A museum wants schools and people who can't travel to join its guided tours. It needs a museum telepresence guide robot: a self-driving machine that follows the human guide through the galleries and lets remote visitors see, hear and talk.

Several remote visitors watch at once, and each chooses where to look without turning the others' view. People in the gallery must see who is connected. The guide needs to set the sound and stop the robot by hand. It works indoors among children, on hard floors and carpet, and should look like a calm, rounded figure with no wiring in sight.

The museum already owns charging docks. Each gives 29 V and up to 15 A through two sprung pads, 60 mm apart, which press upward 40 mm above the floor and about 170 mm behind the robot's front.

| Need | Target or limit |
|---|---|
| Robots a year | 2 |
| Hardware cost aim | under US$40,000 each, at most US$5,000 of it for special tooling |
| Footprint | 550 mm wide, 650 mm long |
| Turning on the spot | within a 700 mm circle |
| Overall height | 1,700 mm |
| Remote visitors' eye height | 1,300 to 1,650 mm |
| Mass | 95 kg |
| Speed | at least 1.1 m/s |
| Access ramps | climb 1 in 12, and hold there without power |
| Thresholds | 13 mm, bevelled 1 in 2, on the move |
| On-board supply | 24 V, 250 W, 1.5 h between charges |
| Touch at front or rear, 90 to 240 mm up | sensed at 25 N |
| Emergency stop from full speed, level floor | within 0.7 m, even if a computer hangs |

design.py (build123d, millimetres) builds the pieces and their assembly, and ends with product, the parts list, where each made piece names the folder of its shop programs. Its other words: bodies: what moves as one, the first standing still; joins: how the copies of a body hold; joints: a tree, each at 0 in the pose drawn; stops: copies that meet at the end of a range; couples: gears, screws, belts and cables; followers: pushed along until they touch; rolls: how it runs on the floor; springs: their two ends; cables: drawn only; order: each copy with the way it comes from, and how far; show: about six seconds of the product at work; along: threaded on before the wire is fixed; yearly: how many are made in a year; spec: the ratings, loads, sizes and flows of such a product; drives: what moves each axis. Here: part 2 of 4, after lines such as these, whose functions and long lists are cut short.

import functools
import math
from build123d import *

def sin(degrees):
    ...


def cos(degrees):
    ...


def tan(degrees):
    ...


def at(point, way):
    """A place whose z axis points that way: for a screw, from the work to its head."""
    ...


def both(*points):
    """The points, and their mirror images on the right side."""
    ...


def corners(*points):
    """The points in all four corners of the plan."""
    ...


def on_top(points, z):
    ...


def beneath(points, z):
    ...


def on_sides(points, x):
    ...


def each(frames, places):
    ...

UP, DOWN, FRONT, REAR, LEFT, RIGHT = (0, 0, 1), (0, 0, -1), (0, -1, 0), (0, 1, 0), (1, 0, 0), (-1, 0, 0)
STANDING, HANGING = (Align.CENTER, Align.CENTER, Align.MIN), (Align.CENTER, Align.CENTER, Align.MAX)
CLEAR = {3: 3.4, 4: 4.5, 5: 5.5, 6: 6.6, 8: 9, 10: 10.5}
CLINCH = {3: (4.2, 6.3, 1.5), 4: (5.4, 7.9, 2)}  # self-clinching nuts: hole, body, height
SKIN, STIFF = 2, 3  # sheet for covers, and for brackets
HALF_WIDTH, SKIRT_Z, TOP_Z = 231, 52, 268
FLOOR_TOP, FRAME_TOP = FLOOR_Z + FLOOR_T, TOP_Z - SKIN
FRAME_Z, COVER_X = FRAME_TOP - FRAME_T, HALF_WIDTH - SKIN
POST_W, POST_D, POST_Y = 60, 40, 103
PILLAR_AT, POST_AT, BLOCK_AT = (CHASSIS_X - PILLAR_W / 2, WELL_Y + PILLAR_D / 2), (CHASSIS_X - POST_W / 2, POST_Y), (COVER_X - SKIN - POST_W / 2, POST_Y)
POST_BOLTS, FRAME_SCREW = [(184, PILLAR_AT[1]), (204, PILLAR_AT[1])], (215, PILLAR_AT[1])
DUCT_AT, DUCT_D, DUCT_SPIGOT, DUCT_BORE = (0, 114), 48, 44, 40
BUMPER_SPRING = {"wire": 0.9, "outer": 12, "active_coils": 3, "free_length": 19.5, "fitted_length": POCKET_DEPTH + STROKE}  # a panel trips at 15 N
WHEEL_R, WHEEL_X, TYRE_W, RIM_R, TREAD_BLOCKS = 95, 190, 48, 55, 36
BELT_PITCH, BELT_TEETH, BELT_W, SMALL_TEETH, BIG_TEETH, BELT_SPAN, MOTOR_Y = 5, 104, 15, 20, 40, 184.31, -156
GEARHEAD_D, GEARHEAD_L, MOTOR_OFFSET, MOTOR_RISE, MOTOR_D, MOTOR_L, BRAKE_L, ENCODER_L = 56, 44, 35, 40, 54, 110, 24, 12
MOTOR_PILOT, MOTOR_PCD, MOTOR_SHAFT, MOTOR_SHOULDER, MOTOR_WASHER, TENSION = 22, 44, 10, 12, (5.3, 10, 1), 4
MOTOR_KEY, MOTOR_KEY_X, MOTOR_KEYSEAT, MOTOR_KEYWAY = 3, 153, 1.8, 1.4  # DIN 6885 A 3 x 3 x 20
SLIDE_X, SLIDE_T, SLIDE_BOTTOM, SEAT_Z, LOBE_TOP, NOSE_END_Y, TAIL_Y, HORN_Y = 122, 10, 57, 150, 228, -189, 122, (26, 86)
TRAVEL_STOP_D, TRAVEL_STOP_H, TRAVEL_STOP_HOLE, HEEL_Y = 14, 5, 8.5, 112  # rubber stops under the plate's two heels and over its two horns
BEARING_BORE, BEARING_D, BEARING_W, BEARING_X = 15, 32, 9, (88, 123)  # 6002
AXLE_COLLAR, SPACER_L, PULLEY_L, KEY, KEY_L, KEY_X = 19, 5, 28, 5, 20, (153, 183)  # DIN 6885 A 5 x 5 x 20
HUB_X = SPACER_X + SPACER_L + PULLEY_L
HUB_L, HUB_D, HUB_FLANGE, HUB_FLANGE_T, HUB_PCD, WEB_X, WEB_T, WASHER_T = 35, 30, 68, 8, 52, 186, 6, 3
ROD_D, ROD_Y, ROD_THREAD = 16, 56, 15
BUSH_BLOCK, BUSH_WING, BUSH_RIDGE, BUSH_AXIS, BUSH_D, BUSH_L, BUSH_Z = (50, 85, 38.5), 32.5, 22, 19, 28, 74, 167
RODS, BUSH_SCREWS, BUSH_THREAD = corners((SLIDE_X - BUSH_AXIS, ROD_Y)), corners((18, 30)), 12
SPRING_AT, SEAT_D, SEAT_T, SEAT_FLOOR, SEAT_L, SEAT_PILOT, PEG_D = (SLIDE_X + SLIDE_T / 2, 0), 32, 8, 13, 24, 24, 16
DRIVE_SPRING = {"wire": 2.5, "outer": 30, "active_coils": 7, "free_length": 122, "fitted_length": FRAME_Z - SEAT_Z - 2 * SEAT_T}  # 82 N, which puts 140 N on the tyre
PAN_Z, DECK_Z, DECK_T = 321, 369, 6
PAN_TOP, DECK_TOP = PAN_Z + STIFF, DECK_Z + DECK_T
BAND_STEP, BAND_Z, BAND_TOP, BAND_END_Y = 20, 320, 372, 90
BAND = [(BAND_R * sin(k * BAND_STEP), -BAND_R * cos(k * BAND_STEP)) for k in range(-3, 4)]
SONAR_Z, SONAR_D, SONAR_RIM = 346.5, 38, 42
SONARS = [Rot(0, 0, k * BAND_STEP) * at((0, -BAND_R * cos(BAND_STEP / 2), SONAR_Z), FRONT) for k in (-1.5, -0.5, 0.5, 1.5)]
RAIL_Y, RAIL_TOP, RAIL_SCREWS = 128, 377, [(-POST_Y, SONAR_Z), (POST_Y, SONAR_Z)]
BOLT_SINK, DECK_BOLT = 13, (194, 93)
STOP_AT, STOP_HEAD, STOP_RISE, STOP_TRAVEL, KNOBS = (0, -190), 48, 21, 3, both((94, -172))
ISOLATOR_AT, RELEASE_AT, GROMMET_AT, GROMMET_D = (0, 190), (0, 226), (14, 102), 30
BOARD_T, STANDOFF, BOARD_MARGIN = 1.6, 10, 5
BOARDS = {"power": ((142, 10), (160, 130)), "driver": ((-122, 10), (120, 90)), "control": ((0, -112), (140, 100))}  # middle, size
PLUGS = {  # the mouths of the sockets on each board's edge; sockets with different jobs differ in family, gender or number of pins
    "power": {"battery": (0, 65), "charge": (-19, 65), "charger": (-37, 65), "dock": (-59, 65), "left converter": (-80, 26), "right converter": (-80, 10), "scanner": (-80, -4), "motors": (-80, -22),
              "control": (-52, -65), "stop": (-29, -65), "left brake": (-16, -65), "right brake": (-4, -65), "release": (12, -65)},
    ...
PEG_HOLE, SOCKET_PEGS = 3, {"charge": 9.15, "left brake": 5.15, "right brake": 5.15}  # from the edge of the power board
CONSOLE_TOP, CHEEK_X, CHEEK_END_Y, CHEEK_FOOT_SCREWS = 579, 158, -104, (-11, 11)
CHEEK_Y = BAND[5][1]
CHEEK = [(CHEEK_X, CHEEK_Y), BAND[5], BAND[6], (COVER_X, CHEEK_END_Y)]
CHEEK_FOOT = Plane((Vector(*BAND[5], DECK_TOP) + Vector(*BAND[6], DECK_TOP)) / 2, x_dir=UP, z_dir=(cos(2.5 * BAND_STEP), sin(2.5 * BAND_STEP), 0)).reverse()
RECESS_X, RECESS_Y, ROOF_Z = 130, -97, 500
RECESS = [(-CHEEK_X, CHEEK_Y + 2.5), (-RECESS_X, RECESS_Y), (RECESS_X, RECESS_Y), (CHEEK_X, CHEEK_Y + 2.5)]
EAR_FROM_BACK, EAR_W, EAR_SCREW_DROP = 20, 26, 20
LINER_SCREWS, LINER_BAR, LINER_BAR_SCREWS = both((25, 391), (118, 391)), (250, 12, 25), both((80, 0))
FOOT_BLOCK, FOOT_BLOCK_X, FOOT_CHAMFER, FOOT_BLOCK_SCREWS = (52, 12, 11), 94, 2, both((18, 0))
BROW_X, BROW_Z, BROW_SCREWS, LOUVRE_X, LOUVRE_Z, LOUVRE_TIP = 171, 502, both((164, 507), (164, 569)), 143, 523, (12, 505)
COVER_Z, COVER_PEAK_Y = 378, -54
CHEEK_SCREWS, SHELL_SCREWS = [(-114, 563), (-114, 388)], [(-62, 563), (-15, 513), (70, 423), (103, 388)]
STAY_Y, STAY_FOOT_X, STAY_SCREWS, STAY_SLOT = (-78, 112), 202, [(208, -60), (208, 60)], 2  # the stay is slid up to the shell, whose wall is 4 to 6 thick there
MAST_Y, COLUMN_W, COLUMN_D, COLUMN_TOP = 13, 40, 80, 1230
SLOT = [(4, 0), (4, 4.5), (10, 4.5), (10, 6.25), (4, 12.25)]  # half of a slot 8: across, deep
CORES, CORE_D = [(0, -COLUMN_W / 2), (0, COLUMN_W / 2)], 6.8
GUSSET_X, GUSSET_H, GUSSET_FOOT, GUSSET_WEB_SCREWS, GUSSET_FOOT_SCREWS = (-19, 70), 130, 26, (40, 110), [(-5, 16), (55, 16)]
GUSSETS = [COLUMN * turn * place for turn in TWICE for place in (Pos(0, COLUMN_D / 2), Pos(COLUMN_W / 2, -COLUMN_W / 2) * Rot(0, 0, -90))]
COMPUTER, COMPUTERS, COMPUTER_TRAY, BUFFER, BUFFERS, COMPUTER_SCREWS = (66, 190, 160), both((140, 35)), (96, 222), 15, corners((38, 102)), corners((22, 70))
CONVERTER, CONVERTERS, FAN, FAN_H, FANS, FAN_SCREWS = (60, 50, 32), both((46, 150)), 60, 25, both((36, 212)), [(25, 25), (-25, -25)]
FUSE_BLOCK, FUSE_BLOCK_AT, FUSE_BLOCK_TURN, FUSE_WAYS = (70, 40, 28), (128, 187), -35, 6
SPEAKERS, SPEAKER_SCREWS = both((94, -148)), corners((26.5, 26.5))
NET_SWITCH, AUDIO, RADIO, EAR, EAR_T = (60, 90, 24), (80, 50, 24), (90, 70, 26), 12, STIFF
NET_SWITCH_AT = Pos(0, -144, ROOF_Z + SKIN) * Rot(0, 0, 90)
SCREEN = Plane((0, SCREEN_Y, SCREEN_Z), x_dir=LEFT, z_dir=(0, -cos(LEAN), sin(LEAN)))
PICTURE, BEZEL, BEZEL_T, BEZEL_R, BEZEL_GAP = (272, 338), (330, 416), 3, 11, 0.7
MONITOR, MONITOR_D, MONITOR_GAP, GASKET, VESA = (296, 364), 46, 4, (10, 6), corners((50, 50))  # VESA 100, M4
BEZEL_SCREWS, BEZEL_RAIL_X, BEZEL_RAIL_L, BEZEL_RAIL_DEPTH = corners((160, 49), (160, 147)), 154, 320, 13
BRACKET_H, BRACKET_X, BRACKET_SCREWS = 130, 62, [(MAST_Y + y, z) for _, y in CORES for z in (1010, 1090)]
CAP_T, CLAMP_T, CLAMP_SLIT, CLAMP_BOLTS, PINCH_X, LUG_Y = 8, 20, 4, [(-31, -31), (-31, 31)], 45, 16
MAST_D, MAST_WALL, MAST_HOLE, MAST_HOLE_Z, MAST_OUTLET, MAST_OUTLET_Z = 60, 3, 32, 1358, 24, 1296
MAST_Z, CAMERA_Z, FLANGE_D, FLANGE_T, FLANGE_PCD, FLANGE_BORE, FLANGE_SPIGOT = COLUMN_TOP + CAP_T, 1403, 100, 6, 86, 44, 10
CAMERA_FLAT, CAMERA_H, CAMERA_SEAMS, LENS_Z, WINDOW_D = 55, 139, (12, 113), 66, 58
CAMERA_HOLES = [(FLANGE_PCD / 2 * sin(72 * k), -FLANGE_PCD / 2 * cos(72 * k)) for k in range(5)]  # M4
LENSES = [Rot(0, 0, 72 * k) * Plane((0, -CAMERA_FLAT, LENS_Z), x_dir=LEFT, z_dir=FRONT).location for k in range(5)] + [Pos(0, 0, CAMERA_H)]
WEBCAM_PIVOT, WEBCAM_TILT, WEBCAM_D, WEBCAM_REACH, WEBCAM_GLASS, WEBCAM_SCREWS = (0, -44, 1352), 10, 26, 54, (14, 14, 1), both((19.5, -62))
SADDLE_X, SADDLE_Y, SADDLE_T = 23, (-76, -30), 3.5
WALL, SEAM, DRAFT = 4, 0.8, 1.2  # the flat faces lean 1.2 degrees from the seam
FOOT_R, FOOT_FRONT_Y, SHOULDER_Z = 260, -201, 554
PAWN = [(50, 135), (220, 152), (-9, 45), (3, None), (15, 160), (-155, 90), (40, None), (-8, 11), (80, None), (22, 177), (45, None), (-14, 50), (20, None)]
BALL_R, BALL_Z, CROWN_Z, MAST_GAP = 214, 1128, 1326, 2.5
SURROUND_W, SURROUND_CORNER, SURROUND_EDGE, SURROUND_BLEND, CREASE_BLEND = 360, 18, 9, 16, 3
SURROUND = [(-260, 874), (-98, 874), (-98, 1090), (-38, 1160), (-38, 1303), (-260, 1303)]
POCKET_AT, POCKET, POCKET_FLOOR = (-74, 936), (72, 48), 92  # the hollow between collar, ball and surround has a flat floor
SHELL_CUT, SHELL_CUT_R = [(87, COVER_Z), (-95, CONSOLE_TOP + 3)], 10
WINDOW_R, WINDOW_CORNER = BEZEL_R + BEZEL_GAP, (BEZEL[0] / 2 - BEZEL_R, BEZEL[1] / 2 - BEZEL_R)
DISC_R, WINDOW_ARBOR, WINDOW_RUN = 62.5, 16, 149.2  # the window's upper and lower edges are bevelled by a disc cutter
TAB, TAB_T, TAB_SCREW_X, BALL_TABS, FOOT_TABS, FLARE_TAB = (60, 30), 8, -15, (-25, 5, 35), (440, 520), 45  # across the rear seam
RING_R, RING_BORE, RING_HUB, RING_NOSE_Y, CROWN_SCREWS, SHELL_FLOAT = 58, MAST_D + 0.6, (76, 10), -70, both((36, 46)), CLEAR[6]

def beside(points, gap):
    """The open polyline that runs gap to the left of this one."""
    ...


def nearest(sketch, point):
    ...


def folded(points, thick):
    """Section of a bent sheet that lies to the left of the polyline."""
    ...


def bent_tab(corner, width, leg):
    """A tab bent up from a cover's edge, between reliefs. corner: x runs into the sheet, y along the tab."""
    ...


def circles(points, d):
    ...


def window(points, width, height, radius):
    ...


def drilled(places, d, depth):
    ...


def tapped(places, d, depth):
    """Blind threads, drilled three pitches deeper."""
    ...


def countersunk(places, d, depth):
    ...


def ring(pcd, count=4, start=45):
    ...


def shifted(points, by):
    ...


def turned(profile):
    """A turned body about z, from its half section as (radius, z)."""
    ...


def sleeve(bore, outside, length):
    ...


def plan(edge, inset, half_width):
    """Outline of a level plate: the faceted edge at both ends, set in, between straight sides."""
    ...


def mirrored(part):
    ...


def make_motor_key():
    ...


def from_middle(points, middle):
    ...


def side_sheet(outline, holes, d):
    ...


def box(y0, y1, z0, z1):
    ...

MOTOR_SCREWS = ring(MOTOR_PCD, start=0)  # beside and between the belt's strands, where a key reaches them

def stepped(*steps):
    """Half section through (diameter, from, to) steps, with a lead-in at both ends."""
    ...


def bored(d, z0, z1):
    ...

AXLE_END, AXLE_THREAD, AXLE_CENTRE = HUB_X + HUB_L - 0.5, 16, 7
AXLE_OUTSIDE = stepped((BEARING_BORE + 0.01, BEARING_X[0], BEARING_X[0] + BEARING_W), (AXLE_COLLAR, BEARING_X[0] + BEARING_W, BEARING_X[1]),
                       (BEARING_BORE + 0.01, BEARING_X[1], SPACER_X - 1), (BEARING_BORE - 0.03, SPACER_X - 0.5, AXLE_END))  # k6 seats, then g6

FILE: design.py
def make_axle():
    with BuildPart() as axle:
        add(turned([(0, BEARING_X[0]), *AXLE_OUTSIDE, (0, AXLE_END)]))
        with BuildSketch(Plane.YZ.offset(BEARING_BORE / 2 - 3)):
            with Locations(*[(0, x) for x in KEY_X]):
                SlotOverall(KEY_L, KEY, rotation=90)
        extrude(amount=KEY, mode=Mode.SUBTRACT)
        tapped([Pos(0, 0, AXLE_END)], 6, AXLE_THREAD)
        with Locations((0, 0, AXLE_END)):
            Cone(2.5, AXLE_CENTRE / 2, (AXLE_CENTRE / 2 - 2.5) / tan(30), align=HANGING, mode=Mode.SUBTRACT)
    return axle.part


SPACER_OUTSIDE, SPACER_BORE = stepped((AXLE_COLLAR + 1, 0, SPACER_L)), 15.2


def make_axle_spacer():
    return turned(SPACER_OUTSIDE + [(SPACER_BORE / 2, SPACER_L), (SPACER_BORE / 2, 0)])


WASHER_OUTSIDE = stepped((22, 0, WASHER_T))


def make_axle_washer():
    return turned(WASHER_OUTSIDE + [(CLEAR[6] / 2, WASHER_T), (CLEAR[6] / 2, 0)])


HUB_OUTSIDE = stepped((HUB_D, HUB_X, WEB_X - HUB_FLANGE_T), (HUB_FLANGE, WEB_X - HUB_FLANGE_T, WEB_X), (HUB_D, WEB_X, HUB_X + HUB_L))
KEYWAY_TO = BEARING_BORE / 2 + 2.3


def keyway(to=KEYWAY_TO, width=KEY):
    Box(to, width, 1000, align=(Align.MIN, Align.CENTER, Align.CENTER), mode=Mode.SUBTRACT)


def make_wheel_hub():
    with BuildPart() as hub:
        add(turned(HUB_OUTSIDE + bored(BEARING_BORE, HUB_X, HUB_X + HUB_L)))
        keyway()
        drilled(on_top(ring(HUB_PCD), WEB_X), 6, HUB_FLANGE_T)
    return hub.part


def make_wheel_rim():
    a, b = WHEEL_X - TYRE_W / 2 + 4, WHEEL_X + TYRE_W / 2 - 4
    with BuildPart() as rim:
        add(turned([(HUB_D / 2 + 0.7, WEB_X), (RIM_R - 8, WEB_X), (RIM_R - 4, a), (RIM_R, a), (RIM_R, b), (RIM_R - 4, b), (RIM_R - 8, WEB_X + WEB_T),
                    (HUB_D / 2 + 0.1, WEB_X + WEB_T), (HUB_D / 2 + 0.1, WEB_X + 0.6)]))
        drilled(on_top(ring(HUB_PCD), WEB_X + WEB_T), CLEAR[6], WEB_T)
    return rim.part


def make_tyre():
    with BuildPart() as tyre:
        with BuildSketch(Plane.XZ) as section:
            with Locations(((RIM_R + WHEEL_R) / 2, 0)):
                Rectangle(WHEEL_R - RIM_R, TYRE_W)
            fillet(section.vertices().group_by(Axis.X)[-1], 16)
            fillet(section.vertices().group_by(Axis.X)[0], 4)
            with Locations((WHEEL_R, 5), (WHEEL_R, -5), (WHEEL_R - 1, 15), (WHEEL_R - 1, -15)):
                Rectangle(7, 2.5, mode=Mode.SUBTRACT)
        revolve(axis=Axis.Z)
        for z, width, depth, start in ((0, 10, 3, 0.5), (10, 10, 3, 0), (-10, 10, 3, 0), (20, 10, 11, 0.5), (-20, 10, 11, 0.5)):
            with BuildSketch(Plane.XY.offset(z)):
                with PolarLocations(WHEEL_R, TREAD_BLOCKS, start * 360 / TREAD_BLOCKS):
                    Rectangle(2 * depth, 5)
            extrude(amount=width / 2, both=True, mode=Mode.SUBTRACT)
    return tyre.part


ROD_L = FRAME_Z - FLOOR_TOP
ROD_ENDS = [at((0, 0, 0), DOWN), at((0, 0, ROD_L), UP)]


def make_guide_rod():
    with BuildPart() as rod:
        add(turned([(0, 0), *stepped((ROD_D, 0, ROD_L)), (0, ROD_L)]))
        drilled(ROD_ENDS, 6, ROD_THREAD)
    return rod.part


def make_ball_bush():
    """A long linear ball bush in its block: the seat lies on z = 0, and the rod runs along y."""
    width, length, height = BUSH_BLOCK
    with BuildPart() as block:
        Box(width, length, BUSH_WING, align=STANDING)
        Box(BUSH_RIDGE, length, height, align=STANDING)
        ends = [at((0, end * length / 2, BUSH_AXIS), (0, end, 0)) for end in (1, -1)]
        drilled(ends, BUSH_D, (length - BUSH_L) / 2)
        drilled(ends[:1], ROD_D + 0.04, length)
        drilled(beneath(BUSH_SCREWS, 0), 5, BUSH_THREAD)
        drilled(beneath(BUSH_SCREWS, 0), 4.3, BUSH_WING)
    return block.part


SEAT_OUTSIDE = stepped((SEAT_D, 0, SEAT_T), (SEAT_PILOT, SEAT_T, SEAT_T + 4), (PEG_D, SEAT_T + 10, SEAT_L))
SEAT_SINK = 8.5


def make_spring_seat():
    return turned(SEAT_OUTSIDE + [(SEAT_SINK / 2, SEAT_L), (SEAT_SINK / 2, SEAT_FLOOR), (CLEAR[4] / 2, SEAT_FLOOR), (CLEAR[4] / 2, 0)])


def make_travel_stop():
    r, stem = TRAVEL_STOP_D / 2, TRAVEL_STOP_HOLE / 2
    return turned([(0, -7), (stem - 0.5, -7), (stem, -6), (stem, 0), (r, 0), (r - 1, TRAVEL_STOP_H), (0, TRAVEL_STOP_H)])


def make_spring(sizes):
    return sleeve(sizes["outer"] - 2 * sizes["wire"], sizes["outer"], sizes["fitted_length"])


def make_bumper_spring():
    return make_spring(BUMPER_SPRING)


def make_drive_spring():
    return make_spring(DRIVE_SPRING)


MOTOR_BACK = -GEARHEAD_L - MOTOR_L - BRAKE_L - ENCODER_L


def make_gearmotor():
    """Pilot, offset gearhead, motor, brake and encoder cap, from the mounting face backwards."""
    r, brake = MOTOR_D / 2, -GEARHEAD_L - MOTOR_L
    with BuildPart() as motor:
        with BuildSketch():
            with Locations((0, MOTOR_OFFSET / 2)):
                SlotCenterToCenter(MOTOR_OFFSET, GEARHEAD_D, rotation=90)
        extrude(amount=-GEARHEAD_L)
        Cylinder(MOTOR_PILOT / 2, 3, align=STANDING)
        with Locations((0, MOTOR_OFFSET)):
            add(turned([(0, -GEARHEAD_L), (r, -GEARHEAD_L), (r, brake), (r - 2, brake), (r - 2, brake - BRAKE_L), (r - 5, brake - BRAKE_L), (r - 5, MOTOR_BACK), (0, MOTOR_BACK)]))
        drilled([Pos(0, 0, 3)], MOTOR_SHOULDER + 0.1, 15)
        drilled(on_top(MOTOR_SCREWS, 0), 5, 10)
    return motor.part


def make_gearmotor_shaft():
    """The pulley is pushed up to its shoulder, which keeps it 2 mm clear of the motor's screws."""
    end, r = HUB_X - SLIDE_X, MOTOR_SHAFT / 2 - 0.01
    with BuildPart() as shaft:
        add(turned([(0, -11.9), (MOTOR_SHOULDER / 2, -11.9), (MOTOR_SHOULDER / 2, end - PULLEY_L), (r, end - PULLEY_L), (r, end), (0, end)]))
        with Locations((0, 0, MOTOR_KEY_X - SLIDE_X)):
            add(make_motor_key(), mode=Mode.SUBTRACT)
    return shaft.part


SMALL_R, BIG_R = (teeth * BELT_PITCH / (2 * math.pi) for teeth in (SMALL_TEETH, BIG_TEETH))
BELT_SLOPE = math.degrees(math.asin((BIG_R - SMALL_R) / BELT_SPAN))
BELT_RUN, BELT_LAND, BELT_BACK = BELT_SPAN * cos(BELT_SLOPE), 0.6, 1.2
PULLEY_HUB_L, PULLEY_FLANGE_T = 8, 1.5


def pulley(teeth, bore, hub, flange=0):
    """HTD 5M; the hub's end lies on z = 0, and the keyway points along x."""
    tip = teeth * BELT_PITCH / (2 * math.pi) - BELT_LAND
    with BuildPart() as part:
        with BuildSketch(Plane.XY.offset(PULLEY_HUB_L)):
            Circle(tip)
            with PolarLocations(tip, teeth):
                Trapezoid(3.9, 4.4, 83, rotation=90, mode=Mode.SUBTRACT)
        extrude(amount=PULLEY_L - PULLEY_HUB_L)
        if flange:
            with Locations((0, 0, PULLEY_HUB_L), (0, 0, PULLEY_L - PULLEY_FLANGE_T)):
                Cylinder(flange / 2, PULLEY_FLANGE_T, align=STANDING)
        Cylinder(hub / 2, PULLEY_HUB_L, align=STANDING)
        Hole(bore / 2)
        if bore == BEARING_BORE:
            keyway()
        else:
            keyway(bore / 2 + MOTOR_KEYWAY, MOTOR_KEY)
            drilled([at((hub / 2, 0, PULLEY_HUB_L / 2), LEFT)], 4, hub / 2)
    return part.part


def make_motor_pulley():
    return pulley(SMALL_TEETH, MOTOR_SHAFT, 23, 36)


def make_wheel_pulley():
    """It has no flanges, so the belt slips off it sideways and both pulleys stay on."""
    return pulley(BIG_TEETH, BEARING_BORE, 40)


def on_belt(along, out):
    """The point that far along the belt, clockwise from the top of the motor pulley, and that far outside its pitch line."""
    wrap = BIG_R * math.radians(180 + 2 * BELT_SLOPE)
    if along < BELT_RUN:
        return Vector(along, SMALL_R + out).rotate(Axis.Z, BELT_SLOPE)
    if along < BELT_RUN + wrap:
        return Vector(BELT_SPAN, 0) + Vector(0, BIG_R + out).rotate(Axis.Z, BELT_SLOPE - math.degrees((along - BELT_RUN) / BIG_R))
    if along < 2 * BELT_RUN + wrap:
        return Vector(2 * BELT_RUN + wrap - along, -SMALL_R - out).rotate(Axis.Z, -BELT_SLOPE)
    return Vector(0, -SMALL_R - out).rotate(Axis.Z, -BELT_SLOPE - math.degrees((along - 2 * BELT_RUN - wrap) / SMALL_R))


def make_belt():
    tooth = [(-1.7, BELT_LAND), (-1.1, 2.4), (1.1, 2.4), (1.7, BELT_LAND)]
    a, b = on_belt(0, BELT_BACK), on_belt(BELT_RUN, BELT_BACK)
    first = -SMALL_R * math.radians(90 - BELT_SLOPE)  # a tooth lies at the far side of each pulley
    with BuildPart() as belt:
        with BuildSketch():
            with BuildLine():
                Line(a, b)
                ThreePointArc(b, (BELT_SPAN + BIG_R + BELT_BACK, 0), (b.X, -b.Y))
                Line((b.X, -b.Y), (a.X, -a.Y))
                ThreePointArc((a.X, -a.Y), (-SMALL_R - BELT_BACK, 0), a)
            make_face()
            Polygon(*[on_belt((first + k * BELT_PITCH + u) % (BELT_TEETH * BELT_PITCH), -depth) for k in range(BELT_TEETH) for u, depth in tooth][::-1], align=None, mode=Mode.SUBTRACT)
        extrude(amount=BELT_W / 2, both=True)
    return belt.part


# ======== Pan, band and deck
def board_holes(name):
    middle, (width, depth) = BOARDS[name]
    return corners((width / 2 - BOARD_MARGIN, depth / 2 - BOARD_MARGIN))


STANDOFFS = [hole for name in BOARDS for hole in shifted(board_holes(name), [BOARDS[name][0]])]


def bare_board(name):
    with BuildPart() as board:
        with BuildSketch():
            Rectangle(*BOARDS[name][1])
            circles(board_holes(name), 3.2)
            for x, y, inset in [(*PLUGS[name][job], inset) for job, inset in SOCKET_PEGS.items() if job in PLUGS[name]]:
                circles([(x, y - math.copysign(inset, y))], PEG_HOLE)
        extrude(amount=BOARD_T)
    return board.part


def make_power_board():
    return bare_board("power")


def make_driver_board():
    return bare_board("driver")


def make_control_board():
    return bare_board("control")


def make_pan():
    with BuildPart() as pan:
        with BuildSketch():
            add(plan(BAND, SKIN + 0.3, COVER_X - SKIN - 0.3))
            circles(corners(*POST_BOLTS), CLEAR[6])
            circles([DUCT_AT], DUCT_SPIGOT + 0.4)
            circles([ISOLATOR_AT], 22.3)
            circles([RELEASE_AT], RELEASE_BARREL + 0.2)
            circles(STANDOFFS, CLINCH[3][0])
            with Locations(*both(*[(45 + 12 * k, 180) for k in range(6)])):  # air inlet
                SlotOverall(60, 6, rotation=90, mode=Mode.SUBTRACT)
        extrude(amount=STIFF)
    return pan.part


def make_deck_block():
    height = DECK_Z - PAN_TOP
    with BuildPart() as block:
        Box(POST_W, POST_D, height, align=STANDING)
        bolts = on_top(from_middle(POST_BOLTS, BLOCK_AT), height)
        drilled(bolts, CLEAR[6], height)
        drilled(bolts, 11, BOLT_SINK)
        tapped(on_top(from_middle([DECK_BOLT], BLOCK_AT), height), 8, 16)
        tapped([at((POST_W / 2, 0, SONAR_Z - PAN_TOP), LEFT)], 6, 11)
    return block.part


def make_mirrored_deck_block():
    return mirrored(make_deck_block())


def make_sonar_band():
    with BuildPart() as band:
        with BuildSketch(Plane.XY.offset(BAND_Z)):
            add(folded([(-COVER_X, -BAND_END_Y), *BAND, (COVER_X, -BAND_END_Y)], SKIN))
        extrude(amount=BAND_TOP - BAND_Z, dir=UP)
        drilled(SONARS, SONAR_D + 0.4, SKIN)
        drilled(on_sides(RAIL_SCREWS[:1], COVER_X), CLEAR[6], SKIN)
    return band.part


def make_sonar_case():
    r = SONAR_D / 2
    return turned([(0, -14), (r, -14), (r, 0), (SONAR_RIM / 2, 0), (SONAR_RIM / 2, 0.8), (r + 1, 1.3), (r + 0.5, 1.3), (r + 0.5, 0.4), (0, 0.4)])


def make_sonar_face():
    return turned([(0, 0.4), (SONAR_D / 2 + 0.5, 0.4), (SONAR_D / 2 + 0.5, 1), (0, 1.2)])


def make_side_rail():
    return side_sheet(box(-RAIL_Y, RAIL_Y, PAN_Z, RAIL_TOP), RAIL_SCREWS, 6)


def plan_of(places):
    return [(p.position.X, p.position.Y) for p in places]


def ear_holes(size):
    return both((size[0] / 2 + EAR / 2, 0))


CHEEK_FEET = both(*[tuple(CHEEK_FOOT.from_local_coords((0, 14, z)))[:2] for z in CHEEK_FOOT_SCREWS])
LINER_BAR_AT = (0, RECESS_Y + SKIN + LINER_BAR[1] / 2)
FOOT_BLOCKS = both((FOOT_BLOCK_X, RECESS_Y - FOOT_BLOCK[1] / 2))
GUSSET_FEET = plan_of(each(GUSSETS, [Pos(p) for p in GUSSET_FOOT_SCREWS]))
COLUMN_BOLTS = shifted(CORES, [(0, MAST_Y)])
FUSE_BLOCKS = [Pos(side * FUSE_BLOCK_AT[0], FUSE_BLOCK_AT[1], DECK_TOP) * Rot(0, 0, side * FUSE_BLOCK_TURN) for side in (1, -1)]


def make_deck():
    with BuildPart() as deck:
        with BuildSketch():
            add(plan(BAND, SKIN + 0.3, COVER_X - SKIN - 0.3))
            circles(corners(DECK_BOLT) + COLUMN_BOLTS, CLEAR[8])
            circles([STOP_AT], 22.3)
            circles(KNOBS, CLEAR[10])
            circles([GROMMET_AT], GROMMET_D)
            circles(FANS, FAN - 3)
            circles(shifted(FOOT_BLOCK_SCREWS, FOOT_BLOCKS), CLEAR[4])
            circles(GUSSET_FEET, 6)
            circles(both(*STAY_SCREWS) + shifted(LINER_BAR_SCREWS, [LINER_BAR_AT]), 5)
            circles(CHEEK_FEET + shifted(BUFFERS, COMPUTERS) + shifted(FAN_SCREWS, FANS) + shifted(ear_holes(CONVERTER), CONVERTERS), 4)
            circles(plan_of(each(FUSE_BLOCKS, on_top(ear_holes(FUSE_BLOCK), 0))), 4)
        extrude(amount=DECK_T)
    return deck.part


def make_grommet():
    r = GROMMET_D / 2
    return turned([(r - 3, -2), (r + 2, -2), (r + 2, 0), (r, 0), (r, DECK_T), (r + 2, DECK_T), (r + 2, DECK_T + 2), (r - 3, DECK_T + 2)])


def make_stop_body():
    """For a 22 mm panel hole; its two contacts lie in the round block behind the thread."""
    return turned([(0, -40), (10.5, -40), (10.5, -14), (11, -14), (11, 0), (14.5, 0), (14.5, 8), (13.5, 9), (9.1, 9), (9.1, 3), (0, 3)])


def make_stop_head():
    r, rim = STOP_HEAD / 2, 9 + STOP_TRAVEL
    with BuildPart() as head:
        with BuildSketch(Plane.XZ):
            with BuildLine():
                Polyline((0, STOP_RISE), (0, 3 + STOP_TRAVEL + 0.5), (9, 3 + STOP_TRAVEL + 0.5), (9, rim), (r - 3, rim))
                ThreePointArc((r - 3, rim), (r, rim + 3), (r - 3, rim + 6.5))
                RadiusArc((r - 3, rim + 6.5), (0, STOP_RISE), -100)
            make_face()
        revolve(axis=Axis.Z)
    return head.part


def make_potentiometer():
    return turned([(0, -18), (12, -18), (12, -DECK_T), (5, -DECK_T), (5, 6), (3.05, 6), (3.05, -2), (0, -2)])


@functools.cache
def make_potentiometer_shaft():
    with BuildPart() as shaft:
        add(turned([(0, -1.9), (3, -1.9), (3, 20), (0, 20)]))
        with Locations((0, 3, 10)):
            Box(6, 3, 10, align=STANDING, mode=Mode.SUBTRACT)
    return shaft.part


def make_knob():
    with BuildPart() as knob:
        add(turned([(0, 7), (10.5, 7), (10.5, 24), (9.5, 25), (0, 25)]))
        add(make_potentiometer_shaft(), mode=Mode.SUBTRACT)
        with PolarLocations(11.5, 10):
            Cylinder(2, 26, align=STANDING, mode=Mode.SUBTRACT)
    return knob.part


def make_isolator():
    return turned([(0, -38), (10.5, -38), (10.5, -12), (11, -12), (11, 0), (18, 0), (18, 4), (5.05, 4), (5.05, -4), (7.1, -4), (7.1, -8), (0, -8)])


def make_isolator_key():
    with BuildPart() as key:
        add(turned([(0, -7.9), (7, -7.9), (7, -4.1), (5, -4.1), (5, 4.1), (12, 4.1), (12, 8), (0, 8)]))
        with Locations((0, 0, 8)):
            Box(36, 8, 12, align=STANDING)
    return key.part


# The brake release is a panel push button, 16 mm, that springs back: it frees the brakes only while it is held
RELEASE_BARREL = 16  # barrel thread, major diameter
RELEASE_HEAD = 18  # head diameter
RELEASE_HEAD_H = 2  # head height
RELEASE_BUTTON = 12  # button diameter
RELEASE_RAISE = 0.3  # how far the button stands above the head
RELEASE_TRAVEL = 2.5  # button travel
RELEASE_THREAD_L = 15  # threaded length behind the panel's front
RELEASE_DEPTH = 26  # depth behind the panel's front, without the tabs
RELEASE_TABS = corners((3, 3))  # tabs' places, x and y
RELEASE_TAB_L = 7  # tab length
RELEASE_NUT = 18  # nut across flats
RELEASE_PANEL = 2  # panel thickness for which the nut is drawn
RELEASE_RING = []  # diameter of the light ring, on lit sizes


def make_release_body():
    with BuildPart() as body:
        with Locations((0, 0, RELEASE_HEAD_H / 2)):
            Cylinder(RELEASE_HEAD / 2, RELEASE_HEAD_H)
        chamfer(body.edges().sort_by(Axis.Z)[-1], 0.8)
        with Locations((0, 0, -RELEASE_THREAD_L / 2)):
            Cylinder(RELEASE_BARREL / 2, RELEASE_THREAD_L)
        with Locations((0, 0, -RELEASE_DEPTH / 2)):
            Cylinder(RELEASE_BARREL / 2 - 1, RELEASE_DEPTH)  # plastic switch block
        with Locations(*[(x, y, -RELEASE_DEPTH - RELEASE_TAB_L / 2) for x, y in RELEASE_TABS]):
            Box(0.5, 2.2 if RELEASE_BARREL < 14 else 2.8, RELEASE_TAB_L)
        with Locations(*[Location((x, y, -RELEASE_DEPTH - RELEASE_TAB_L + 2), (0, 90, 0)) for x, y in RELEASE_TABS]):
            Cylinder(0.6, 1, mode=Mode.SUBTRACT)
        for ring in RELEASE_RING:  # light ring round the button
            with Locations((0, 0, RELEASE_HEAD_H)):
                Cylinder(ring / 2, 0.5, mode=Mode.SUBTRACT)
        with Locations((0, 0, RELEASE_HEAD_H - 2.6 - RELEASE_TRAVEL)):
            Cylinder(RELEASE_BUTTON / 2 + 0.1, 9, align=(Align.CENTER, Align.CENTER, Align.MIN), mode=Mode.SUBTRACT)
    return body.part


def make_release_button():
    with BuildPart() as button:
        with Locations((0, 0, RELEASE_HEAD_H - 2.5)):
            Cylinder(RELEASE_BUTTON / 2, 2.5 + RELEASE_RAISE, align=(Align.CENTER, Align.CENTER, Align.MIN))
        fillet(button.edges().sort_by(Axis.Z)[-1], 0.25)
    return button.part


def make_release_nut():
    with BuildPart() as nut:
        with BuildSketch(Plane.XY.offset(-RELEASE_PANEL)):
            RegularPolygon(RELEASE_NUT / 2, 6, major_radius=False)
            Circle(RELEASE_BARREL / 2 + 0.04, mode=Mode.SUBTRACT)
        extrude(amount=-3)
    return nut.part


# ======== Console
CHEEK_NUT_AT = [place for side in (1, -1) for place in [at((side * x, CHEEK_Y + SKIN, z), REAR) for x, z in BROW_SCREWS[:2]]
                + [at((side * (COVER_X - SKIN), y, z), (-side, 0, 0)) for y, z in CHEEK_SCREWS]]


def make_left_cheek():
    top = CONSOLE_TOP - SKIN
    with BuildPart() as cheek:
        with BuildSketch(Plane.XY.offset(DECK_TOP)):
            add(folded(CHEEK, SKIN))
        extrude(amount=top - DECK_TOP, dir=UP)
        with Locations(Pos(*BAND[5], top) * Rot(0, 0, 2.5 * BAND_STEP) * Pos(-16, 0)):  # room for the brow's bend
            Box(40, 40, 5, mode=Mode.SUBTRACT)
        bent_tab(CHEEK_FOOT, 40, 22)
        drilled(on_top(CHEEK_FEET[:2], DECK_TOP + SKIN), CLEAR[4], SKIN)
        drilled(CHEEK_NUT_AT[:4], CLINCH[3][0], SKIN)
    return cheek.part


def make_right_cheek():
    return mirrored(make_left_cheek())


def roof_ear(side):
    """At the outer corner of the roof's ear: x runs into the roof, y down."""
    back, front = Vector(side * RECESS_X, RECESS_Y), Vector(side * CHEEK_X, RECESS[0][1])
    along = (front - back).normalized()
    into = Vector(along.Y, -along.X) * side
    return Plane(back + along * EAR_FROM_BACK - into * 2 * SKIN + Vector(0, 0, ROOF_Z + SKIN), x_dir=into, z_dir=into.cross(Vector(DOWN)))


ROOF_EARS = [roof_ear(side) for side in (1, -1)]
EAR_SCREWS = [at(ear.from_local_coords((2 * SKIN, EAR_SCREW_DROP, 0)), ear.x_dir) for ear in ROOF_EARS]
LINER_HOLES = [at((x, RECESS_Y, z), FRONT) for x, z in LINER_SCREWS]


def make_recess_liner():
    with BuildPart() as liner:
        with BuildSketch(Plane.XY.offset(DECK_TOP)):
            add(folded(RECESS, SKIN))
        extrude(amount=ROOF_Z - DECK_TOP, dir=UP)
        with Locations(*ROOF_EARS):
            Box(12, 4 * SKIN, EAR_W + 2, mode=Mode.SUBTRACT)
        drilled(EAR_SCREWS, CLEAR[5], SKIN)
        drilled(LINER_HOLES, CLEAR[3], SKIN)
    return liner.part

def make_recess_roof():
    with BuildPart() as roof:
        with BuildSketch(Plane.XY.offset(ROOF_Z)):
            Polygon(*beside(RECESS, SKIN)[::-1], align=None)
            circles(shifted(SPEAKER_SCREWS, SPEAKERS), CLINCH[3][0])
            circles(plan_of(each([NET_SWITCH_AT], [Pos(p) for p in ear_holes(NET_SWITCH)])), CLINCH[4][0])
            for offset_y, length in ((0, 54), (9, 50), (-9, 50), (18, 38), (-18, 38)):  # loudspeaker grilles
                with Locations(*shifted([(0, offset_y)], SPEAKERS)):
                    SlotOverall(length, 5, mode=Mode.SUBTRACT)
        extrude(amount=SKIN, dir=UP)
        for ear in ROOF_EARS:
            bent_tab(ear, EAR_W, EAR_SCREW_DROP + 10)
        drilled([hole * Pos(0, 0, -SKIN) for hole in EAR_SCREWS], CLEAR[5], SKIN)
    return roof.part


def make_liner_bar():
    with BuildPart() as bar:
        Box(*LINER_BAR, align=STANDING)
        drilled(on_top(LINER_BAR_SCREWS, LINER_BAR[2]), CLEAR[5], LINER_BAR[2])
        drilled([at((x, -LINER_BAR[1] / 2, z - DECK_TOP), FRONT) for x, z in LINER_SCREWS], 3, LINER_BAR[1])
    return bar.part


def make_foot_block():
    with BuildPart() as block:
        Box(*FOOT_BLOCK, align=STANDING)
        chamfer(block.edges().group_by(Axis.Z)[-1], FOOT_CHAMFER)
        tapped(beneath(FOOT_BLOCK_SCREWS, 0), 4, 6)
    return block.part


def make_brow():
    """The plate over the recess: its top folds back as the console's lid, and its lip in, as the air outlet."""
    face, lid = CHEEK_Y - SKIN, CHEEK_Y + 3 * SKIN
    wing = [(BAND[5][0] + (lid - CHEEK_Y) / tan(2.5 * BAND_STEP), lid), *CHEEK[2:]]
    with BuildPart() as brow:
        with BuildSketch(Plane.YZ):
            add(folded([(CHEEK_END_Y, CONSOLE_TOP), (face, CONSOLE_TOP), (face, BROW_Z)], SKIN))
        extrude(amount=BROW_X, both=True)
        with BuildSketch(Plane.XY.offset(CONSOLE_TOP - SKIN)):
            Polygon(*wing, *[(-x, y) for x, y in wing[::-1]], align=None)
        extrude(amount=SKIN)
        with Locations((0, face, LOUVRE_Z + 3)):
            Box(2 * (LOUVRE_X + SKIN), 10, 30, align=HANGING, mode=Mode.SUBTRACT)
        with BuildSketch(Plane.YZ):
            add(folded([(face, LOUVRE_Z + 6), (face, LOUVRE_Z), (face + LOUVRE_TIP[0], LOUVRE_TIP[1])], SKIN))
        extrude(amount=LOUVRE_X, both=True)
        drilled([at((x, face, z), FRONT) for x, z in BROW_SCREWS], CLEAR[3], SKIN)
    return brow.part


def make_console_cover():
    return side_sheet([(-RAIL_Y, COVER_Z), (RAIL_Y, COVER_Z), (COVER_PEAK_Y, CONSOLE_TOP), (-RAIL_Y, CONSOLE_TOP)], CHEEK_SCREWS + SHELL_SCREWS, 3)


def make_left_stay():
    face, top = COVER_X - WALL, CONSOLE_TOP - 4
    with BuildPart() as stay:
        with BuildSketch(Plane.XZ):
            add(folded([(STAY_FOOT_X, DECK_TOP), (face, DECK_TOP), (face, top)], STIFF))
        extrude(amount=RAIL_Y, both=True)
        with BuildSketch(Plane.YZ):
            Polygon((STAY_Y[0], DECK_TOP), (STAY_Y[1], DECK_TOP), (STAY_Y[1], DECK_TOP + 21), (COVER_PEAK_Y + 4, top), (STAY_Y[0], top), align=None)
        extrude(amount=HALF_WIDTH, mode=Mode.INTERSECT)
        drilled(on_sides(SHELL_SCREWS, face)[:4], 3, STIFF)
        with BuildSketch(Plane.XY.offset(DECK_TOP)):
            with Locations(*shifted(STAY_SCREWS, [(STAY_SLOT / 2, 0)])):
                SlotCenterToCenter(STAY_SLOT, CLEAR[5])
        extrude(amount=STIFF, mode=Mode.SUBTRACT)
    return stay.part


def make_right_stay():
    return mirrored(make_left_stay())


# ======== Column and equipment
def column_section():
    """Outline and inner void of the 40 x 80 profile, slot 8."""
    w, d = COLUMN_W / 2, COLUMN_D / 2
    slot = [(-u, deep) for u, deep in SLOT] + SLOT[::-1]
    half = [(-w + 2, -d), *[(u, deep - d) for u, deep in slot], (w - 2, -d), (w, 2 - d), *[(w - deep, y + u) for _, y in CORES for u, deep in slot], (w, d - 2)]
    void = [(0, -12), (4, -12), (10, -6), (16, -6), (16, 6), (10, 6), (4, 12)]
    return half + [(-x, -y) for x, y in half], void[1:] + [(-x, -y) for x, y in void[1:]]


def make_column():
    outline, void = column_section()
    length = COLUMN_TOP - DECK_TOP
    with BuildPart() as column:
        with BuildSketch():
            Polygon(*outline, align=None)
            Polygon(*void, align=None, mode=Mode.SUBTRACT)
            circles(CORES, CORE_D)
        extrude(amount=length)
        drilled(on_top(CORES, length) + beneath(CORES, 0), 8, 22)
    return column.part


def make_gusset():
    near, far = GUSSET_X
    with BuildPart() as gusset:
        with BuildSketch(Plane.YZ):
            add(folded([(0, GUSSET_H), (0, 0), (GUSSET_FOOT, 0)], STIFF))
        extrude(amount=far, both=True)
        with BuildSketch(Plane.XZ):
            Polygon((near, 0), (far, 0), (far, 18), (-near, GUSSET_H), (near, GUSSET_H), align=None)
        extrude(amount=-GUSSET_FOOT, mode=Mode.INTERSECT)
        drilled([at((0, STIFF, z), REAR) for z in GUSSET_WEB_SCREWS] + on_top(GUSSET_FOOT_SCREWS, STIFF), CLEAR[6], STIFF)
    return gusset.part


def make_computer_tray():
    with BuildPart() as tray:
        with BuildSketch():
            RectangleRounded(*COMPUTER_TRAY, 6)
            window([(0, 0)], 40, 110, 8)
            circles(BUFFERS + COMPUTER_SCREWS, CLEAR[4])
        extrude(amount=STIFF)
    return tray.part


def make_buffer():
    r = BUFFER / 2
    return turned([(0, -10), (2, -10), (2, 0), (r, 0), (r, BUFFER), (2, BUFFER), (2, BUFFER + 10), (0, BUFFER + 10)])


def make_computer():
    """A fanless box computer on edge: fins on both sides, sockets on top."""
    width, depth, height = COMPUTER
    with BuildPart() as computer:
        with BuildSketch():
            Rectangle(width, depth)
            with GridLocations(width, 14, 2, 13):
                Rectangle(12, 8, mode=Mode.SUBTRACT)
        extrude(amount=height)
        with Locations((0, 0, height)):
            with GridLocations(0, 24, 1, 7):
                Box(18, 14, 3, align=STANDING)
        drilled(beneath(COMPUTER_SCREWS, 0), 4, 8)
    return computer.part


def eared_case(size, screw_d, fins=0):
    """A bought module's case, with a mounting ear at each end."""
    with BuildPart() as case:
        Box(*size, align=STANDING)
        fillet(case.edges().group_by(Axis.Z)[-1], 2)
        if fins:
            with Locations((0, 0, size[2])):
                with GridLocations(7, 0, fins, 1):
                    Box(3.5, size[1], 12, mode=Mode.SUBTRACT)
        with BuildSketch():
            RectangleRounded(size[0] + 2 * EAR + 2, 24, 4)
            circles(ear_holes(size), CLEAR[screw_d])
        extrude(amount=EAR_T)
    return case.part


def make_fuse_block():
    with BuildPart() as block:
        add(eared_case(FUSE_BLOCK, 4))
        with Locations((0, 6, FUSE_BLOCK[2])):
            with GridLocations(10, 0, FUSE_WAYS, 1):
                Box(4, 11, 7, align=STANDING)
    return block.part


def make_antenna():
    return turned([(0, 0), (4.5, 0), (4.5, 20), (5, 22), (3.5, 108), (2, 110), (0, 110)])


def make_fan():
    with BuildPart() as fan:
        with BuildSketch():
            RectangleRounded(FAN, FAN, 4)
            Circle(FAN / 2 - 1.5, mode=Mode.SUBTRACT)
            circles(corners(FAN_SCREWS[0]), 4.3)
        extrude(amount=FAN_H)
        Cylinder(15, FAN_H - 1, align=STANDING)
        Box(FAN - 2, 4, 2, align=STANDING)
        with Locations(*[Rot(0, 0, k * 360 / 7) * Location((20.5, 0, 13), (45, 0, 0)) for k in range(7)]):
            Box(13, 16, 1.2)
    return fan.part


def make_speaker():
    with BuildPart() as speaker:
        add(turned([(0, 12), (10, 14), (29, 2), (29, 0), (31, 0), (31, 3), (20, 19), (22.5, 19), (22.5, 33), (0, 33)]))
        with BuildSketch():
            RectangleRounded(66, 66, 6)
            Circle(30, mode=Mode.SUBTRACT)
            circles(SPEAKER_SCREWS, 3.6)
        extrude(amount=1)
    return speaker.part


# ======== Screen, mast and cameras
MONITOR_FRONT, GLASS_T = -BEZEL_T - MONITOR_GAP, 3


def make_monitor():
    with BuildPart() as monitor:
        with Locations((0, 0, MONITOR_FRONT)):
            Box(*MONITOR, 25, align=HANGING)
            Box(230, 250, MONITOR_D + MONITOR_FRONT, align=HANGING)
            Box(PICTURE[0] + 5, PICTURE[1] + 5, GLASS_T, align=HANGING, mode=Mode.SUBTRACT)
        drilled(beneath(VESA, -MONITOR_D), 4, 9)
    return monitor.part


def make_monitor_glass():
    with BuildPart() as glass:
        with Locations((0, 0, MONITOR_FRONT)):
            Box(PICTURE[0] + 4, PICTURE[1] + 4, GLASS_T, align=HANGING)
    return glass.part


def make_bezel():
    """Screwed to a rail in each half of the shell, it ties the two together across the front."""
    with BuildPart() as bezel:
        with BuildSketch():
            RectangleRounded(*BEZEL, BEZEL_R)
            Rectangle(*PICTURE, mode=Mode.SUBTRACT)
        extrude(amount=-BEZEL_T)
        countersunk(on_top(BEZEL_SCREWS, 0), 3, BEZEL_T)
    return bezel.part


def make_screen_gasket():
    """Four lengths of foam tape, as free; they are the black line round the glass."""
    with BuildPart() as gasket:
        with BuildSketch(Plane.XY.offset(-BEZEL_T)):
            Rectangle(*[side - 4 + 2 * GASKET[0] for side in PICTURE])
            Rectangle(*[side - 4 for side in PICTURE], mode=Mode.SUBTRACT)
        extrude(amount=-GASKET[1])
    return gasket.part


def make_bezel_rail():
    """Bonded into the corner of the surround; its step carries the bezel."""
    step, side = BEZEL[0] / 2 + BEZEL_GAP / 2, SURROUND_W / 2 - WALL
    lip = [(x, (SURROUND_W / 4 - x) * tan(DRAFT) - WALL / cos(DRAFT)) for x in (step, side)]
    with BuildPart() as rail:
        with BuildSketch(Plane.XZ) as section:
            Polygon((BEZEL_RAIL_X, -BEZEL_T), (step, -BEZEL_T), *lip, (side, -BEZEL_RAIL_DEPTH), (BEZEL_RAIL_X, -BEZEL_RAIL_DEPTH), align=None)
            fillet(nearest(section, lip[1]), SURROUND_EDGE - WALL)
        extrude(amount=BEZEL_RAIL_L / 2, both=True)
        drilled(on_top(BEZEL_SCREWS[:4], -BEZEL_T), 4, BEZEL_RAIL_DEPTH)
    return rail.part


def make_left_screen_bracket():
    with BuildPart() as bracket:
        with BuildSketch(Plane(SCREEN.origin, x_dir=LEFT, z_dir=-SCREEN.y_dir)):
            add(folded([(BRACKET_X, -MONITOR_D), (COLUMN_W / 2, -MONITOR_D), (COLUMN_W / 2, -MONITOR_D - 190)], STIFF))
        extrude(amount=BRACKET_H / 2, both=True)
        split(bisect_by=Plane.XZ.offset(2 - MAST_Y - COLUMN_D / 2))
        drilled(each([SCREEN.location], on_top(VESA[:2], -MONITOR_D)), CLEAR[4], STIFF)
        drilled(on_sides(BRACKET_SCREWS, COLUMN_W / 2 + STIFF)[:4], CLEAR[6], STIFF)
    return bracket.part


def make_right_screen_bracket():
    return mirrored(make_left_screen_bracket())


def make_column_cap():
    with BuildPart() as cap:
        with BuildSketch():
            RectangleRounded(COLUMN_D + 4, COLUMN_D, 6)
            circles(CLAMP_BOLTS, 6)
        extrude(amount=CAP_T)
        countersunk(on_top(CORES, CAP_T), 8, CAP_T)
    return cap.part


CLAMP_BORE = MAST_D + 0.06
CLAMP_HALF = [(-40, -40), (18, -40), (34, -LUG_Y), (54, -LUG_Y)]


def clamp_outline():
    with BuildSketch() as outline:
        Polygon(*CLAMP_HALF, *[(x, -y) for x, y in CLAMP_HALF[::-1]], align=None)
        fillet(outline.vertices().filter_by_position(Axis.X, -50, 40), 9)
    return outline.sketch


def make_mast_clamp():
    with BuildPart() as clamp:
        with BuildSketch():
            add(clamp_outline())
            Circle(CLAMP_BORE / 2, mode=Mode.SUBTRACT)
            Rectangle(MAST_D, CLAMP_SLIT, align=(Align.MIN, Align.CENTER), mode=Mode.SUBTRACT)
            circles(CLAMP_BOLTS, CLEAR[6])
        extrude(amount=CLAMP_T)
        drilled([at((PINCH_X, LUG_Y, CLAMP_T / 2), REAR)], CLEAR[6], LUG_Y)
        drilled([at((PINCH_X, -LUG_Y, CLAMP_T / 2), FRONT)], 6, LUG_Y)
    return clamp.part


MAST_L = CAMERA_Z - FLANGE_T - MAST_Z


def make_mast():
    with BuildPart() as mast:
        add(sleeve(MAST_D - 2 * MAST_WALL, MAST_D, MAST_L))
        drilled([at((0, -MAST_D / 2, MAST_HOLE_Z - MAST_Z), FRONT)], MAST_HOLE, MAST_D / 2)
        drilled([at((0, MAST_D / 2, MAST_OUTLET_Z - MAST_Z), REAR)], MAST_OUTLET, MAST_D / 2)
    return mast.part


FLANGE_OUTSIDE = stepped((MAST_D - 2 * MAST_WALL - 0.3, -FLANGE_SPIGOT, 0), (FLANGE_D, 0, FLANGE_T))


def make_mast_flange():
    with BuildPart() as flange:
        add(turned(FLANGE_OUTSIDE + bored(FLANGE_BORE, -FLANGE_SPIGOT, FLANGE_T)))
        drilled(on_top(CAMERA_HOLES, FLANGE_T), CLEAR[4], FLANGE_T)
    return flange.part


def camera_outline(flat):
    with BuildSketch() as outline:
        RegularPolygon(flat, 5, major_radius=False, rotation=90)
        fillet(outline.vertices(), 4)
    return outline.sketch


def make_panoramic_camera():
    with BuildPart() as camera:
        extrude(camera_outline(CAMERA_FLAT), CAMERA_H)
        chamfer(camera.edges().group_by(Axis.Z)[-1], 1)
        for z in CAMERA_SEAMS:
            with BuildSketch(Plane.XY.offset(z)):
                Circle(2 * CAMERA_FLAT)
                add(camera_outline(CAMERA_FLAT - 0.8), mode=Mode.SUBTRACT)
            extrude(amount=0.5, both=True, mode=Mode.SUBTRACT)
        drilled(LENSES, WINDOW_D, 2)
        with BuildSketch(*[Plane(lens) for lens in LENSES]):  # each lens looks out of a pincushion hood
            Rectangle(32, 44)
            circles(both((39, 0)), 60)
            circles([(0, 34), (0, -34)], 40)
        extrude(amount=-10, mode=Mode.SUBTRACT)
        with Locations(*[lens * Pos(0, 0, -12) for lens in LENSES]):
            Sphere(7)
        with Locations(at((0, -CAMERA_FLAT, 22), FRONT)):  # plug of the drying cartridge
            Cylinder(6, 3)
        drilled([Rot(0, 0, -72) * at((0, -CAMERA_FLAT, 22), FRONT)], 3, 1)  # status light
        drilled(beneath(CAMERA_HOLES, 0), 4, 9)
    return camera.part


def make_lens_retainer():
    with BuildPart() as retainer:
        with BuildSketch():
            RectangleRounded(59, 62, 3)
            Circle(WINDOW_D / 2 + 5)
            Circle(WINDOW_D / 2, mode=Mode.SUBTRACT)
        extrude(amount=2)
        heads = on_top(corners((25.5, 27)), 3)
        with Locations(*heads):
            Cylinder(2, 1, align=HANGING)
        drilled(heads, 1.6, 0.8)
    return retainer.part


def make_lens_window():
    return turned([(0, -1), (WINDOW_D / 2, -1), (WINDOW_D / 2, 0.5), (0, 0.5)])


def crown_z(x):
    return CROWN_Z + (SURROUND_W / 4 - abs(x)) * tan(DRAFT)


def make_saddle():
    """The flat hump that carries the webcam; its two screws go through both halves of the shell into the crown ring."""
    x, top = SADDLE_X, crown_z(0) + SADDLE_T
    with BuildPart() as saddle:
        with BuildSketch(Plane.XZ.offset(-SADDLE_Y[0])):
            Polygon((-x, top), (-x, crown_z(x)), (0, crown_z(0)), (x, crown_z(x)), (x, top), align=None)
        extrude(amount=SADDLE_Y[1] - SADDLE_Y[0], dir=REAR)
        fillet(saddle.edges().filter_by(Axis.Z), 5)
        drilled(on_top(WEBCAM_SCREWS, top), CLEAR[3], 2 * SADDLE_T)
    return saddle.part


def make_webcam_foot():
    _, y, z = WEBCAM_PIVOT
    seat = crown_z(0) + SADDLE_T
    with BuildPart() as foot:
        with BuildSketch(Plane.YZ):
            Polygon((-84, seat), (-28, seat), (-28, z - 6), (y + 5, z + 5), (y - 5, z + 5), (-66, 1340), (-84, 1340), align=None)
        extrude(amount=16, both=True)
        with Locations((0, -50, 1336)):
            Box(WEBCAM_D + 0.2, 50, 30, align=STANDING, mode=Mode.SUBTRACT)
        drilled([at((16, y, z), LEFT)], 5, 32)
    return foot.part


def make_webcam():
    """Along z from its pivot, which lies along x."""
    r = WEBCAM_D / 2
    with BuildPart() as webcam:
        add(turned([(0, -9), (r - 3, -9), (r, -6), (r, WEBCAM_REACH - 8), (r - 2.5, WEBCAM_REACH - 8), (r - 2.5, WEBCAM_REACH - 2), (0, WEBCAM_REACH - 2)]))
        Cylinder(2.48, 32, rotation=(0, 90, 0))
    return webcam.part


def make_webcam_glass():
    with BuildPart() as glass:
        with BuildSketch():
            RectangleRounded(*WEBCAM_GLASS[:2], 2)
        extrude(amount=WEBCAM_GLASS[2])
    return glass.part


# ======== Pawn shell
def drafted(plane):
    """The plane, leaning in toward +x by the draft, about the middle of a half."""
    return Plane(plane.origin + Vector(SURROUND_W / 4, 0, 0), z_dir=plane.z_dir + Vector(tan(DRAFT), 0, 0))


def pawn_outline(inset):
    with BuildSketch() as side:
        with BuildLine():
            point, heading = Vector(FOOT_R - inset, SHOULDER_Z), 90
            Polyline((0, BAND_Z), (point.X, BAND_Z), point)
            for size, to in PAWN:
                way = Vector(cos(heading), sin(heading))
                if to is None:
                    point = Line(point, point + way * size) @ 1
                else:
                    point, heading = JernArc(point, way, abs(size - inset), to - heading) @ 1, to
            Polyline(point, (0, point.Y), (0, BAND_Z))
        make_face()
    return side.sketch


def pawn_head(inset):
    """The ball, blended into the screen surround."""
    def is_knee(edge):
        return edge.length > 300 and abs(edge.center().X) < 10 and SURROUND[1][1] + 100 < edge.center().Z < SURROUND[4][1] - 100

    with BuildPart() as wedge:
        with BuildSketch(Plane.YZ.offset(-SURROUND_W / 2)):
            Polygon(*SURROUND, align=None)
            offset(amount=0.75 * SURROUND_W * tan(DRAFT) - inset, kind=Kind.INTERSECTION)
        extrude(amount=SURROUND_W - inset, taper=DRAFT)
        hollow, proud = wedge.edges().filter_by(is_knee).sort_by(Axis.Z)
        fillet(hollow, 30 + inset)
        fillet(proud, 30 - inset)
        fillet([e for e in wedge.edges() if e.center().Y > SURROUND[0][0] + 10 and not is_knee(e)], SURROUND_CORNER - inset)
    with BuildPart() as head:
        with Locations((0, 0, BALL_Z)):
            Sphere(BALL_R - inset, rotation=(0, 0, 180))
        add(wedge.part)
        fillet(head.edges(Select.NEW), SURROUND_BLEND + inset)
        split(bisect_by=Plane.YZ.offset(-10))
        split(bisect_by=drafted(Plane.XY.offset(CROWN_Z)).offset(-inset), keep=Keep.BOTTOM)
        split(bisect_by=drafted(SCREEN).offset(-inset), keep=Keep.BOTTOM)
        face = head.faces().filter_by(drafted(SCREEN)).sort_by(SortBy.AREA)[-1]
        fillet(face.edges().filter_by(lambda e: e.center().X > -9), SURROUND_EDGE - inset)
    return head.part


@functools.cache
def pawn(inset):
    """The left half of the pawn as a solid, that far under its skin."""
    with BuildPart() as whole:
        with BuildSketch(Plane.YZ):
            add(pawn_outline(inset))
        revolve(axis=Axis.Z)
        split(bisect_by=Plane.YZ.offset(COVER_X - inset), keep=Keep.BOTTOM)
        with BuildSketch(drafted(Plane.XZ.offset(-FOOT_FRONT_Y)).offset(-inset)):
            Rectangle(1270, 1270)
        extrude(amount=100, mode=Mode.SUBTRACT)
        flats = [f for f in whole.faces().filter_by(GeomType.PLANE) if abs(f.normal_at().Z) < 0.1]
        fillet([e for f in flats for e in f.edges() if e.center().Z > COVER_Z], SURROUND_EDGE - inset)
        with Locations((0, *POCKET_AT)):
            Box(2 * (POCKET_FLOOR - inset), *POCKET)
        add(pawn_head(inset))
        creases = [e for e in whole.edges(Select.NEW) if e.center().X > POCKET_FLOOR + 10 and e.center().Y < SURROUND[1][0] + 4]
        floor = whole.faces().filter_by(Plane.YZ).sort_by_distance((POCKET_FLOOR, *POCKET_AT))[0]
        fillet([*creases, *floor.edges()], CREASE_BLEND + inset)
        with Locations((0, MAST_Y, CROWN_Z - 20)):
            Cylinder(MAST_D / 2 + MAST_GAP + WALL - inset, 50, align=STANDING)
        fillet(whole.edges(Select.NEW).filter_by(lambda e: abs(e.center().Z - CROWN_Z) < 6 and e.center().X > -9), CREASE_BLEND + inset)
        split(bisect_by=Plane.YZ)
    return whole.part


@functools.cache
def shell_half():
    with BuildPart() as shell:
        add(pawn(0))
        add(pawn(WALL), mode=Mode.SUBTRACT)
        split(bisect_by=Plane.YZ.offset(SEAM / 2))
        split(bisect_by=Plane.XY.offset(CROWN_Z + 6), keep=Keep.BOTTOM)
        with BuildSketch(Plane.YZ) as cut:
            Polygon((-300, 200), (300, 200), (300, COVER_Z), *SHELL_CUT, (-300, SHELL_CUT[1][1]), align=None)
            fillet(nearest(cut, SHELL_CUT[1]), SHELL_CUT_R)
        extrude(amount=300, mode=Mode.SUBTRACT)
        x, y = WINDOW_CORNER
        drilled([SCREEN.location * Pos(x, end * y, 1) for end in (1, -1)], 2 * WINDOW_R, 11)
        for reach, run in ((x, WINDOW_RUN), (x + WINDOW_R, WINDOW_RUN - WINDOW_R)):
            with BuildSketch(Plane(SCREEN.origin, x_dir=SCREEN.y_dir, z_dir=SCREEN.x_dir)):
                with Locations((0, WINDOW_ARBOR)):
                    SlotCenterToCenter(2 * run, 2 * DISC_R)
                with Locations((0, -10)):
                    Rectangle(2 * BEZEL[1], 12, align=(Align.CENTER, Align.MIN), mode=Mode.INTERSECT)
            extrude(amount=reach, mode=Mode.SUBTRACT)
        for d, hole in SHELL_HOLES:
            drilled([hole * Pos(0, 0, 1)], d, WALL + 3)
    return shell.part


def pawn_corner(count):
    """Radius and height of the outline after that many of its arcs and straights."""
    r, z, heading = FOOT_R, SHOULDER_Z, 90
    for size, to in PAWN[:count]:
        if to is None:
            r, z = r + size * cos(heading), z + size * sin(heading)
        else:
            r, z, heading = r + size * (sin(to) - sin(heading)), z + size * (cos(heading) - cos(to)), to
    return r, z


FLARE_R, (NECK_R, NECK_FOOT) = -PAWN[5][0], pawn_corner(6)
BALL_TAB_AT = [Pos(0, 0, BALL_Z) * Rot(rise, 0, 0) for rise in BALL_TABS]
FOOT_TAB_AT = [Pos(0, 0, z) for z in FOOT_TABS]
FLARE_TAB_AT, NECK_AT = Pos(0, 0, NECK_FOOT), Pos(0, 0, NECK_FOOT + PAWN[6][0] / 2)


def tab_screw(radius, z=0, rise=0):
    way = Vector(TAB_SCREW_X, math.sqrt(radius**2 - TAB_SCREW_X**2))
    return at(way + Vector(0, 0, z), way.normalized() * cos(rise) + Vector(0, 0, sin(rise)))


def on_crown(points):
    return [at((x, y, crown_z(x)), (math.copysign(sin(DRAFT), x), 0, cos(DRAFT))) for x, y in points]


FLARE_SCREW = tab_screw(NECK_R + FLARE_R * (1 - cos(FLARE_TAB)), -FLARE_R * sin(FLARE_TAB), FLARE_TAB) * Pos(0, 0, 0.05)  # in the hollow the head bears on its rim
RING_SCREWS = on_top(WEBCAM_SCREWS, crown_z(WEBCAM_SCREWS[0][0])) + on_crown(CROWN_SCREWS)
SHELL_HOLES = [(SHELL_FLOAT, hole) for hole in on_sides(SHELL_SCREWS, COVER_X)[:4]] + [(CLEAR[3], hole) for hole in RING_SCREWS[::2]]
SEAM_SCREWS = each(BALL_TAB_AT, [tab_screw(BALL_R)]) + each(FOOT_TAB_AT, [tab_screw(FOOT_R)]) + [FLARE_TAB_AT * FLARE_SCREW, NECK_AT * tab_screw(NECK_R)]


def make_left_shell():
    return shell_half()


def make_right_shell():
    with BuildPart() as shell:
        add(mirrored(shell_half()))
        drilled([hole * Pos(0, 0, 1) for hole in SEAM_SCREWS], CLEAR[4], WALL + 3)
    return shell.part


def seam_tab(radius, ball):
    """Bonded to the left half across the rear seam; the right half is screwed to its insert."""
    with BuildPart() as tab:
        if ball:
            Sphere(radius - WALL)
            Sphere(radius - WALL - TAB_T, mode=Mode.SUBTRACT)
        else:
            Cylinder(radius - WALL, TAB[1])
            Cylinder(radius - WALL - TAB_T, TAB[1], mode=Mode.SUBTRACT)
        Box(TAB[0], radius, TAB[1], align=(Align.CENTER, Align.MIN, Align.CENTER), mode=Mode.INTERSECT)
        drilled([tab_screw(radius)], 5, WALL + TAB_T + 1)
    return tab.part


def make_ball_tab():
    return seam_tab(BALL_R, True)


def make_foot_tab():
    return seam_tab(FOOT_R, False)


def make_neck_tab():
    return seam_tab(NECK_R, False)
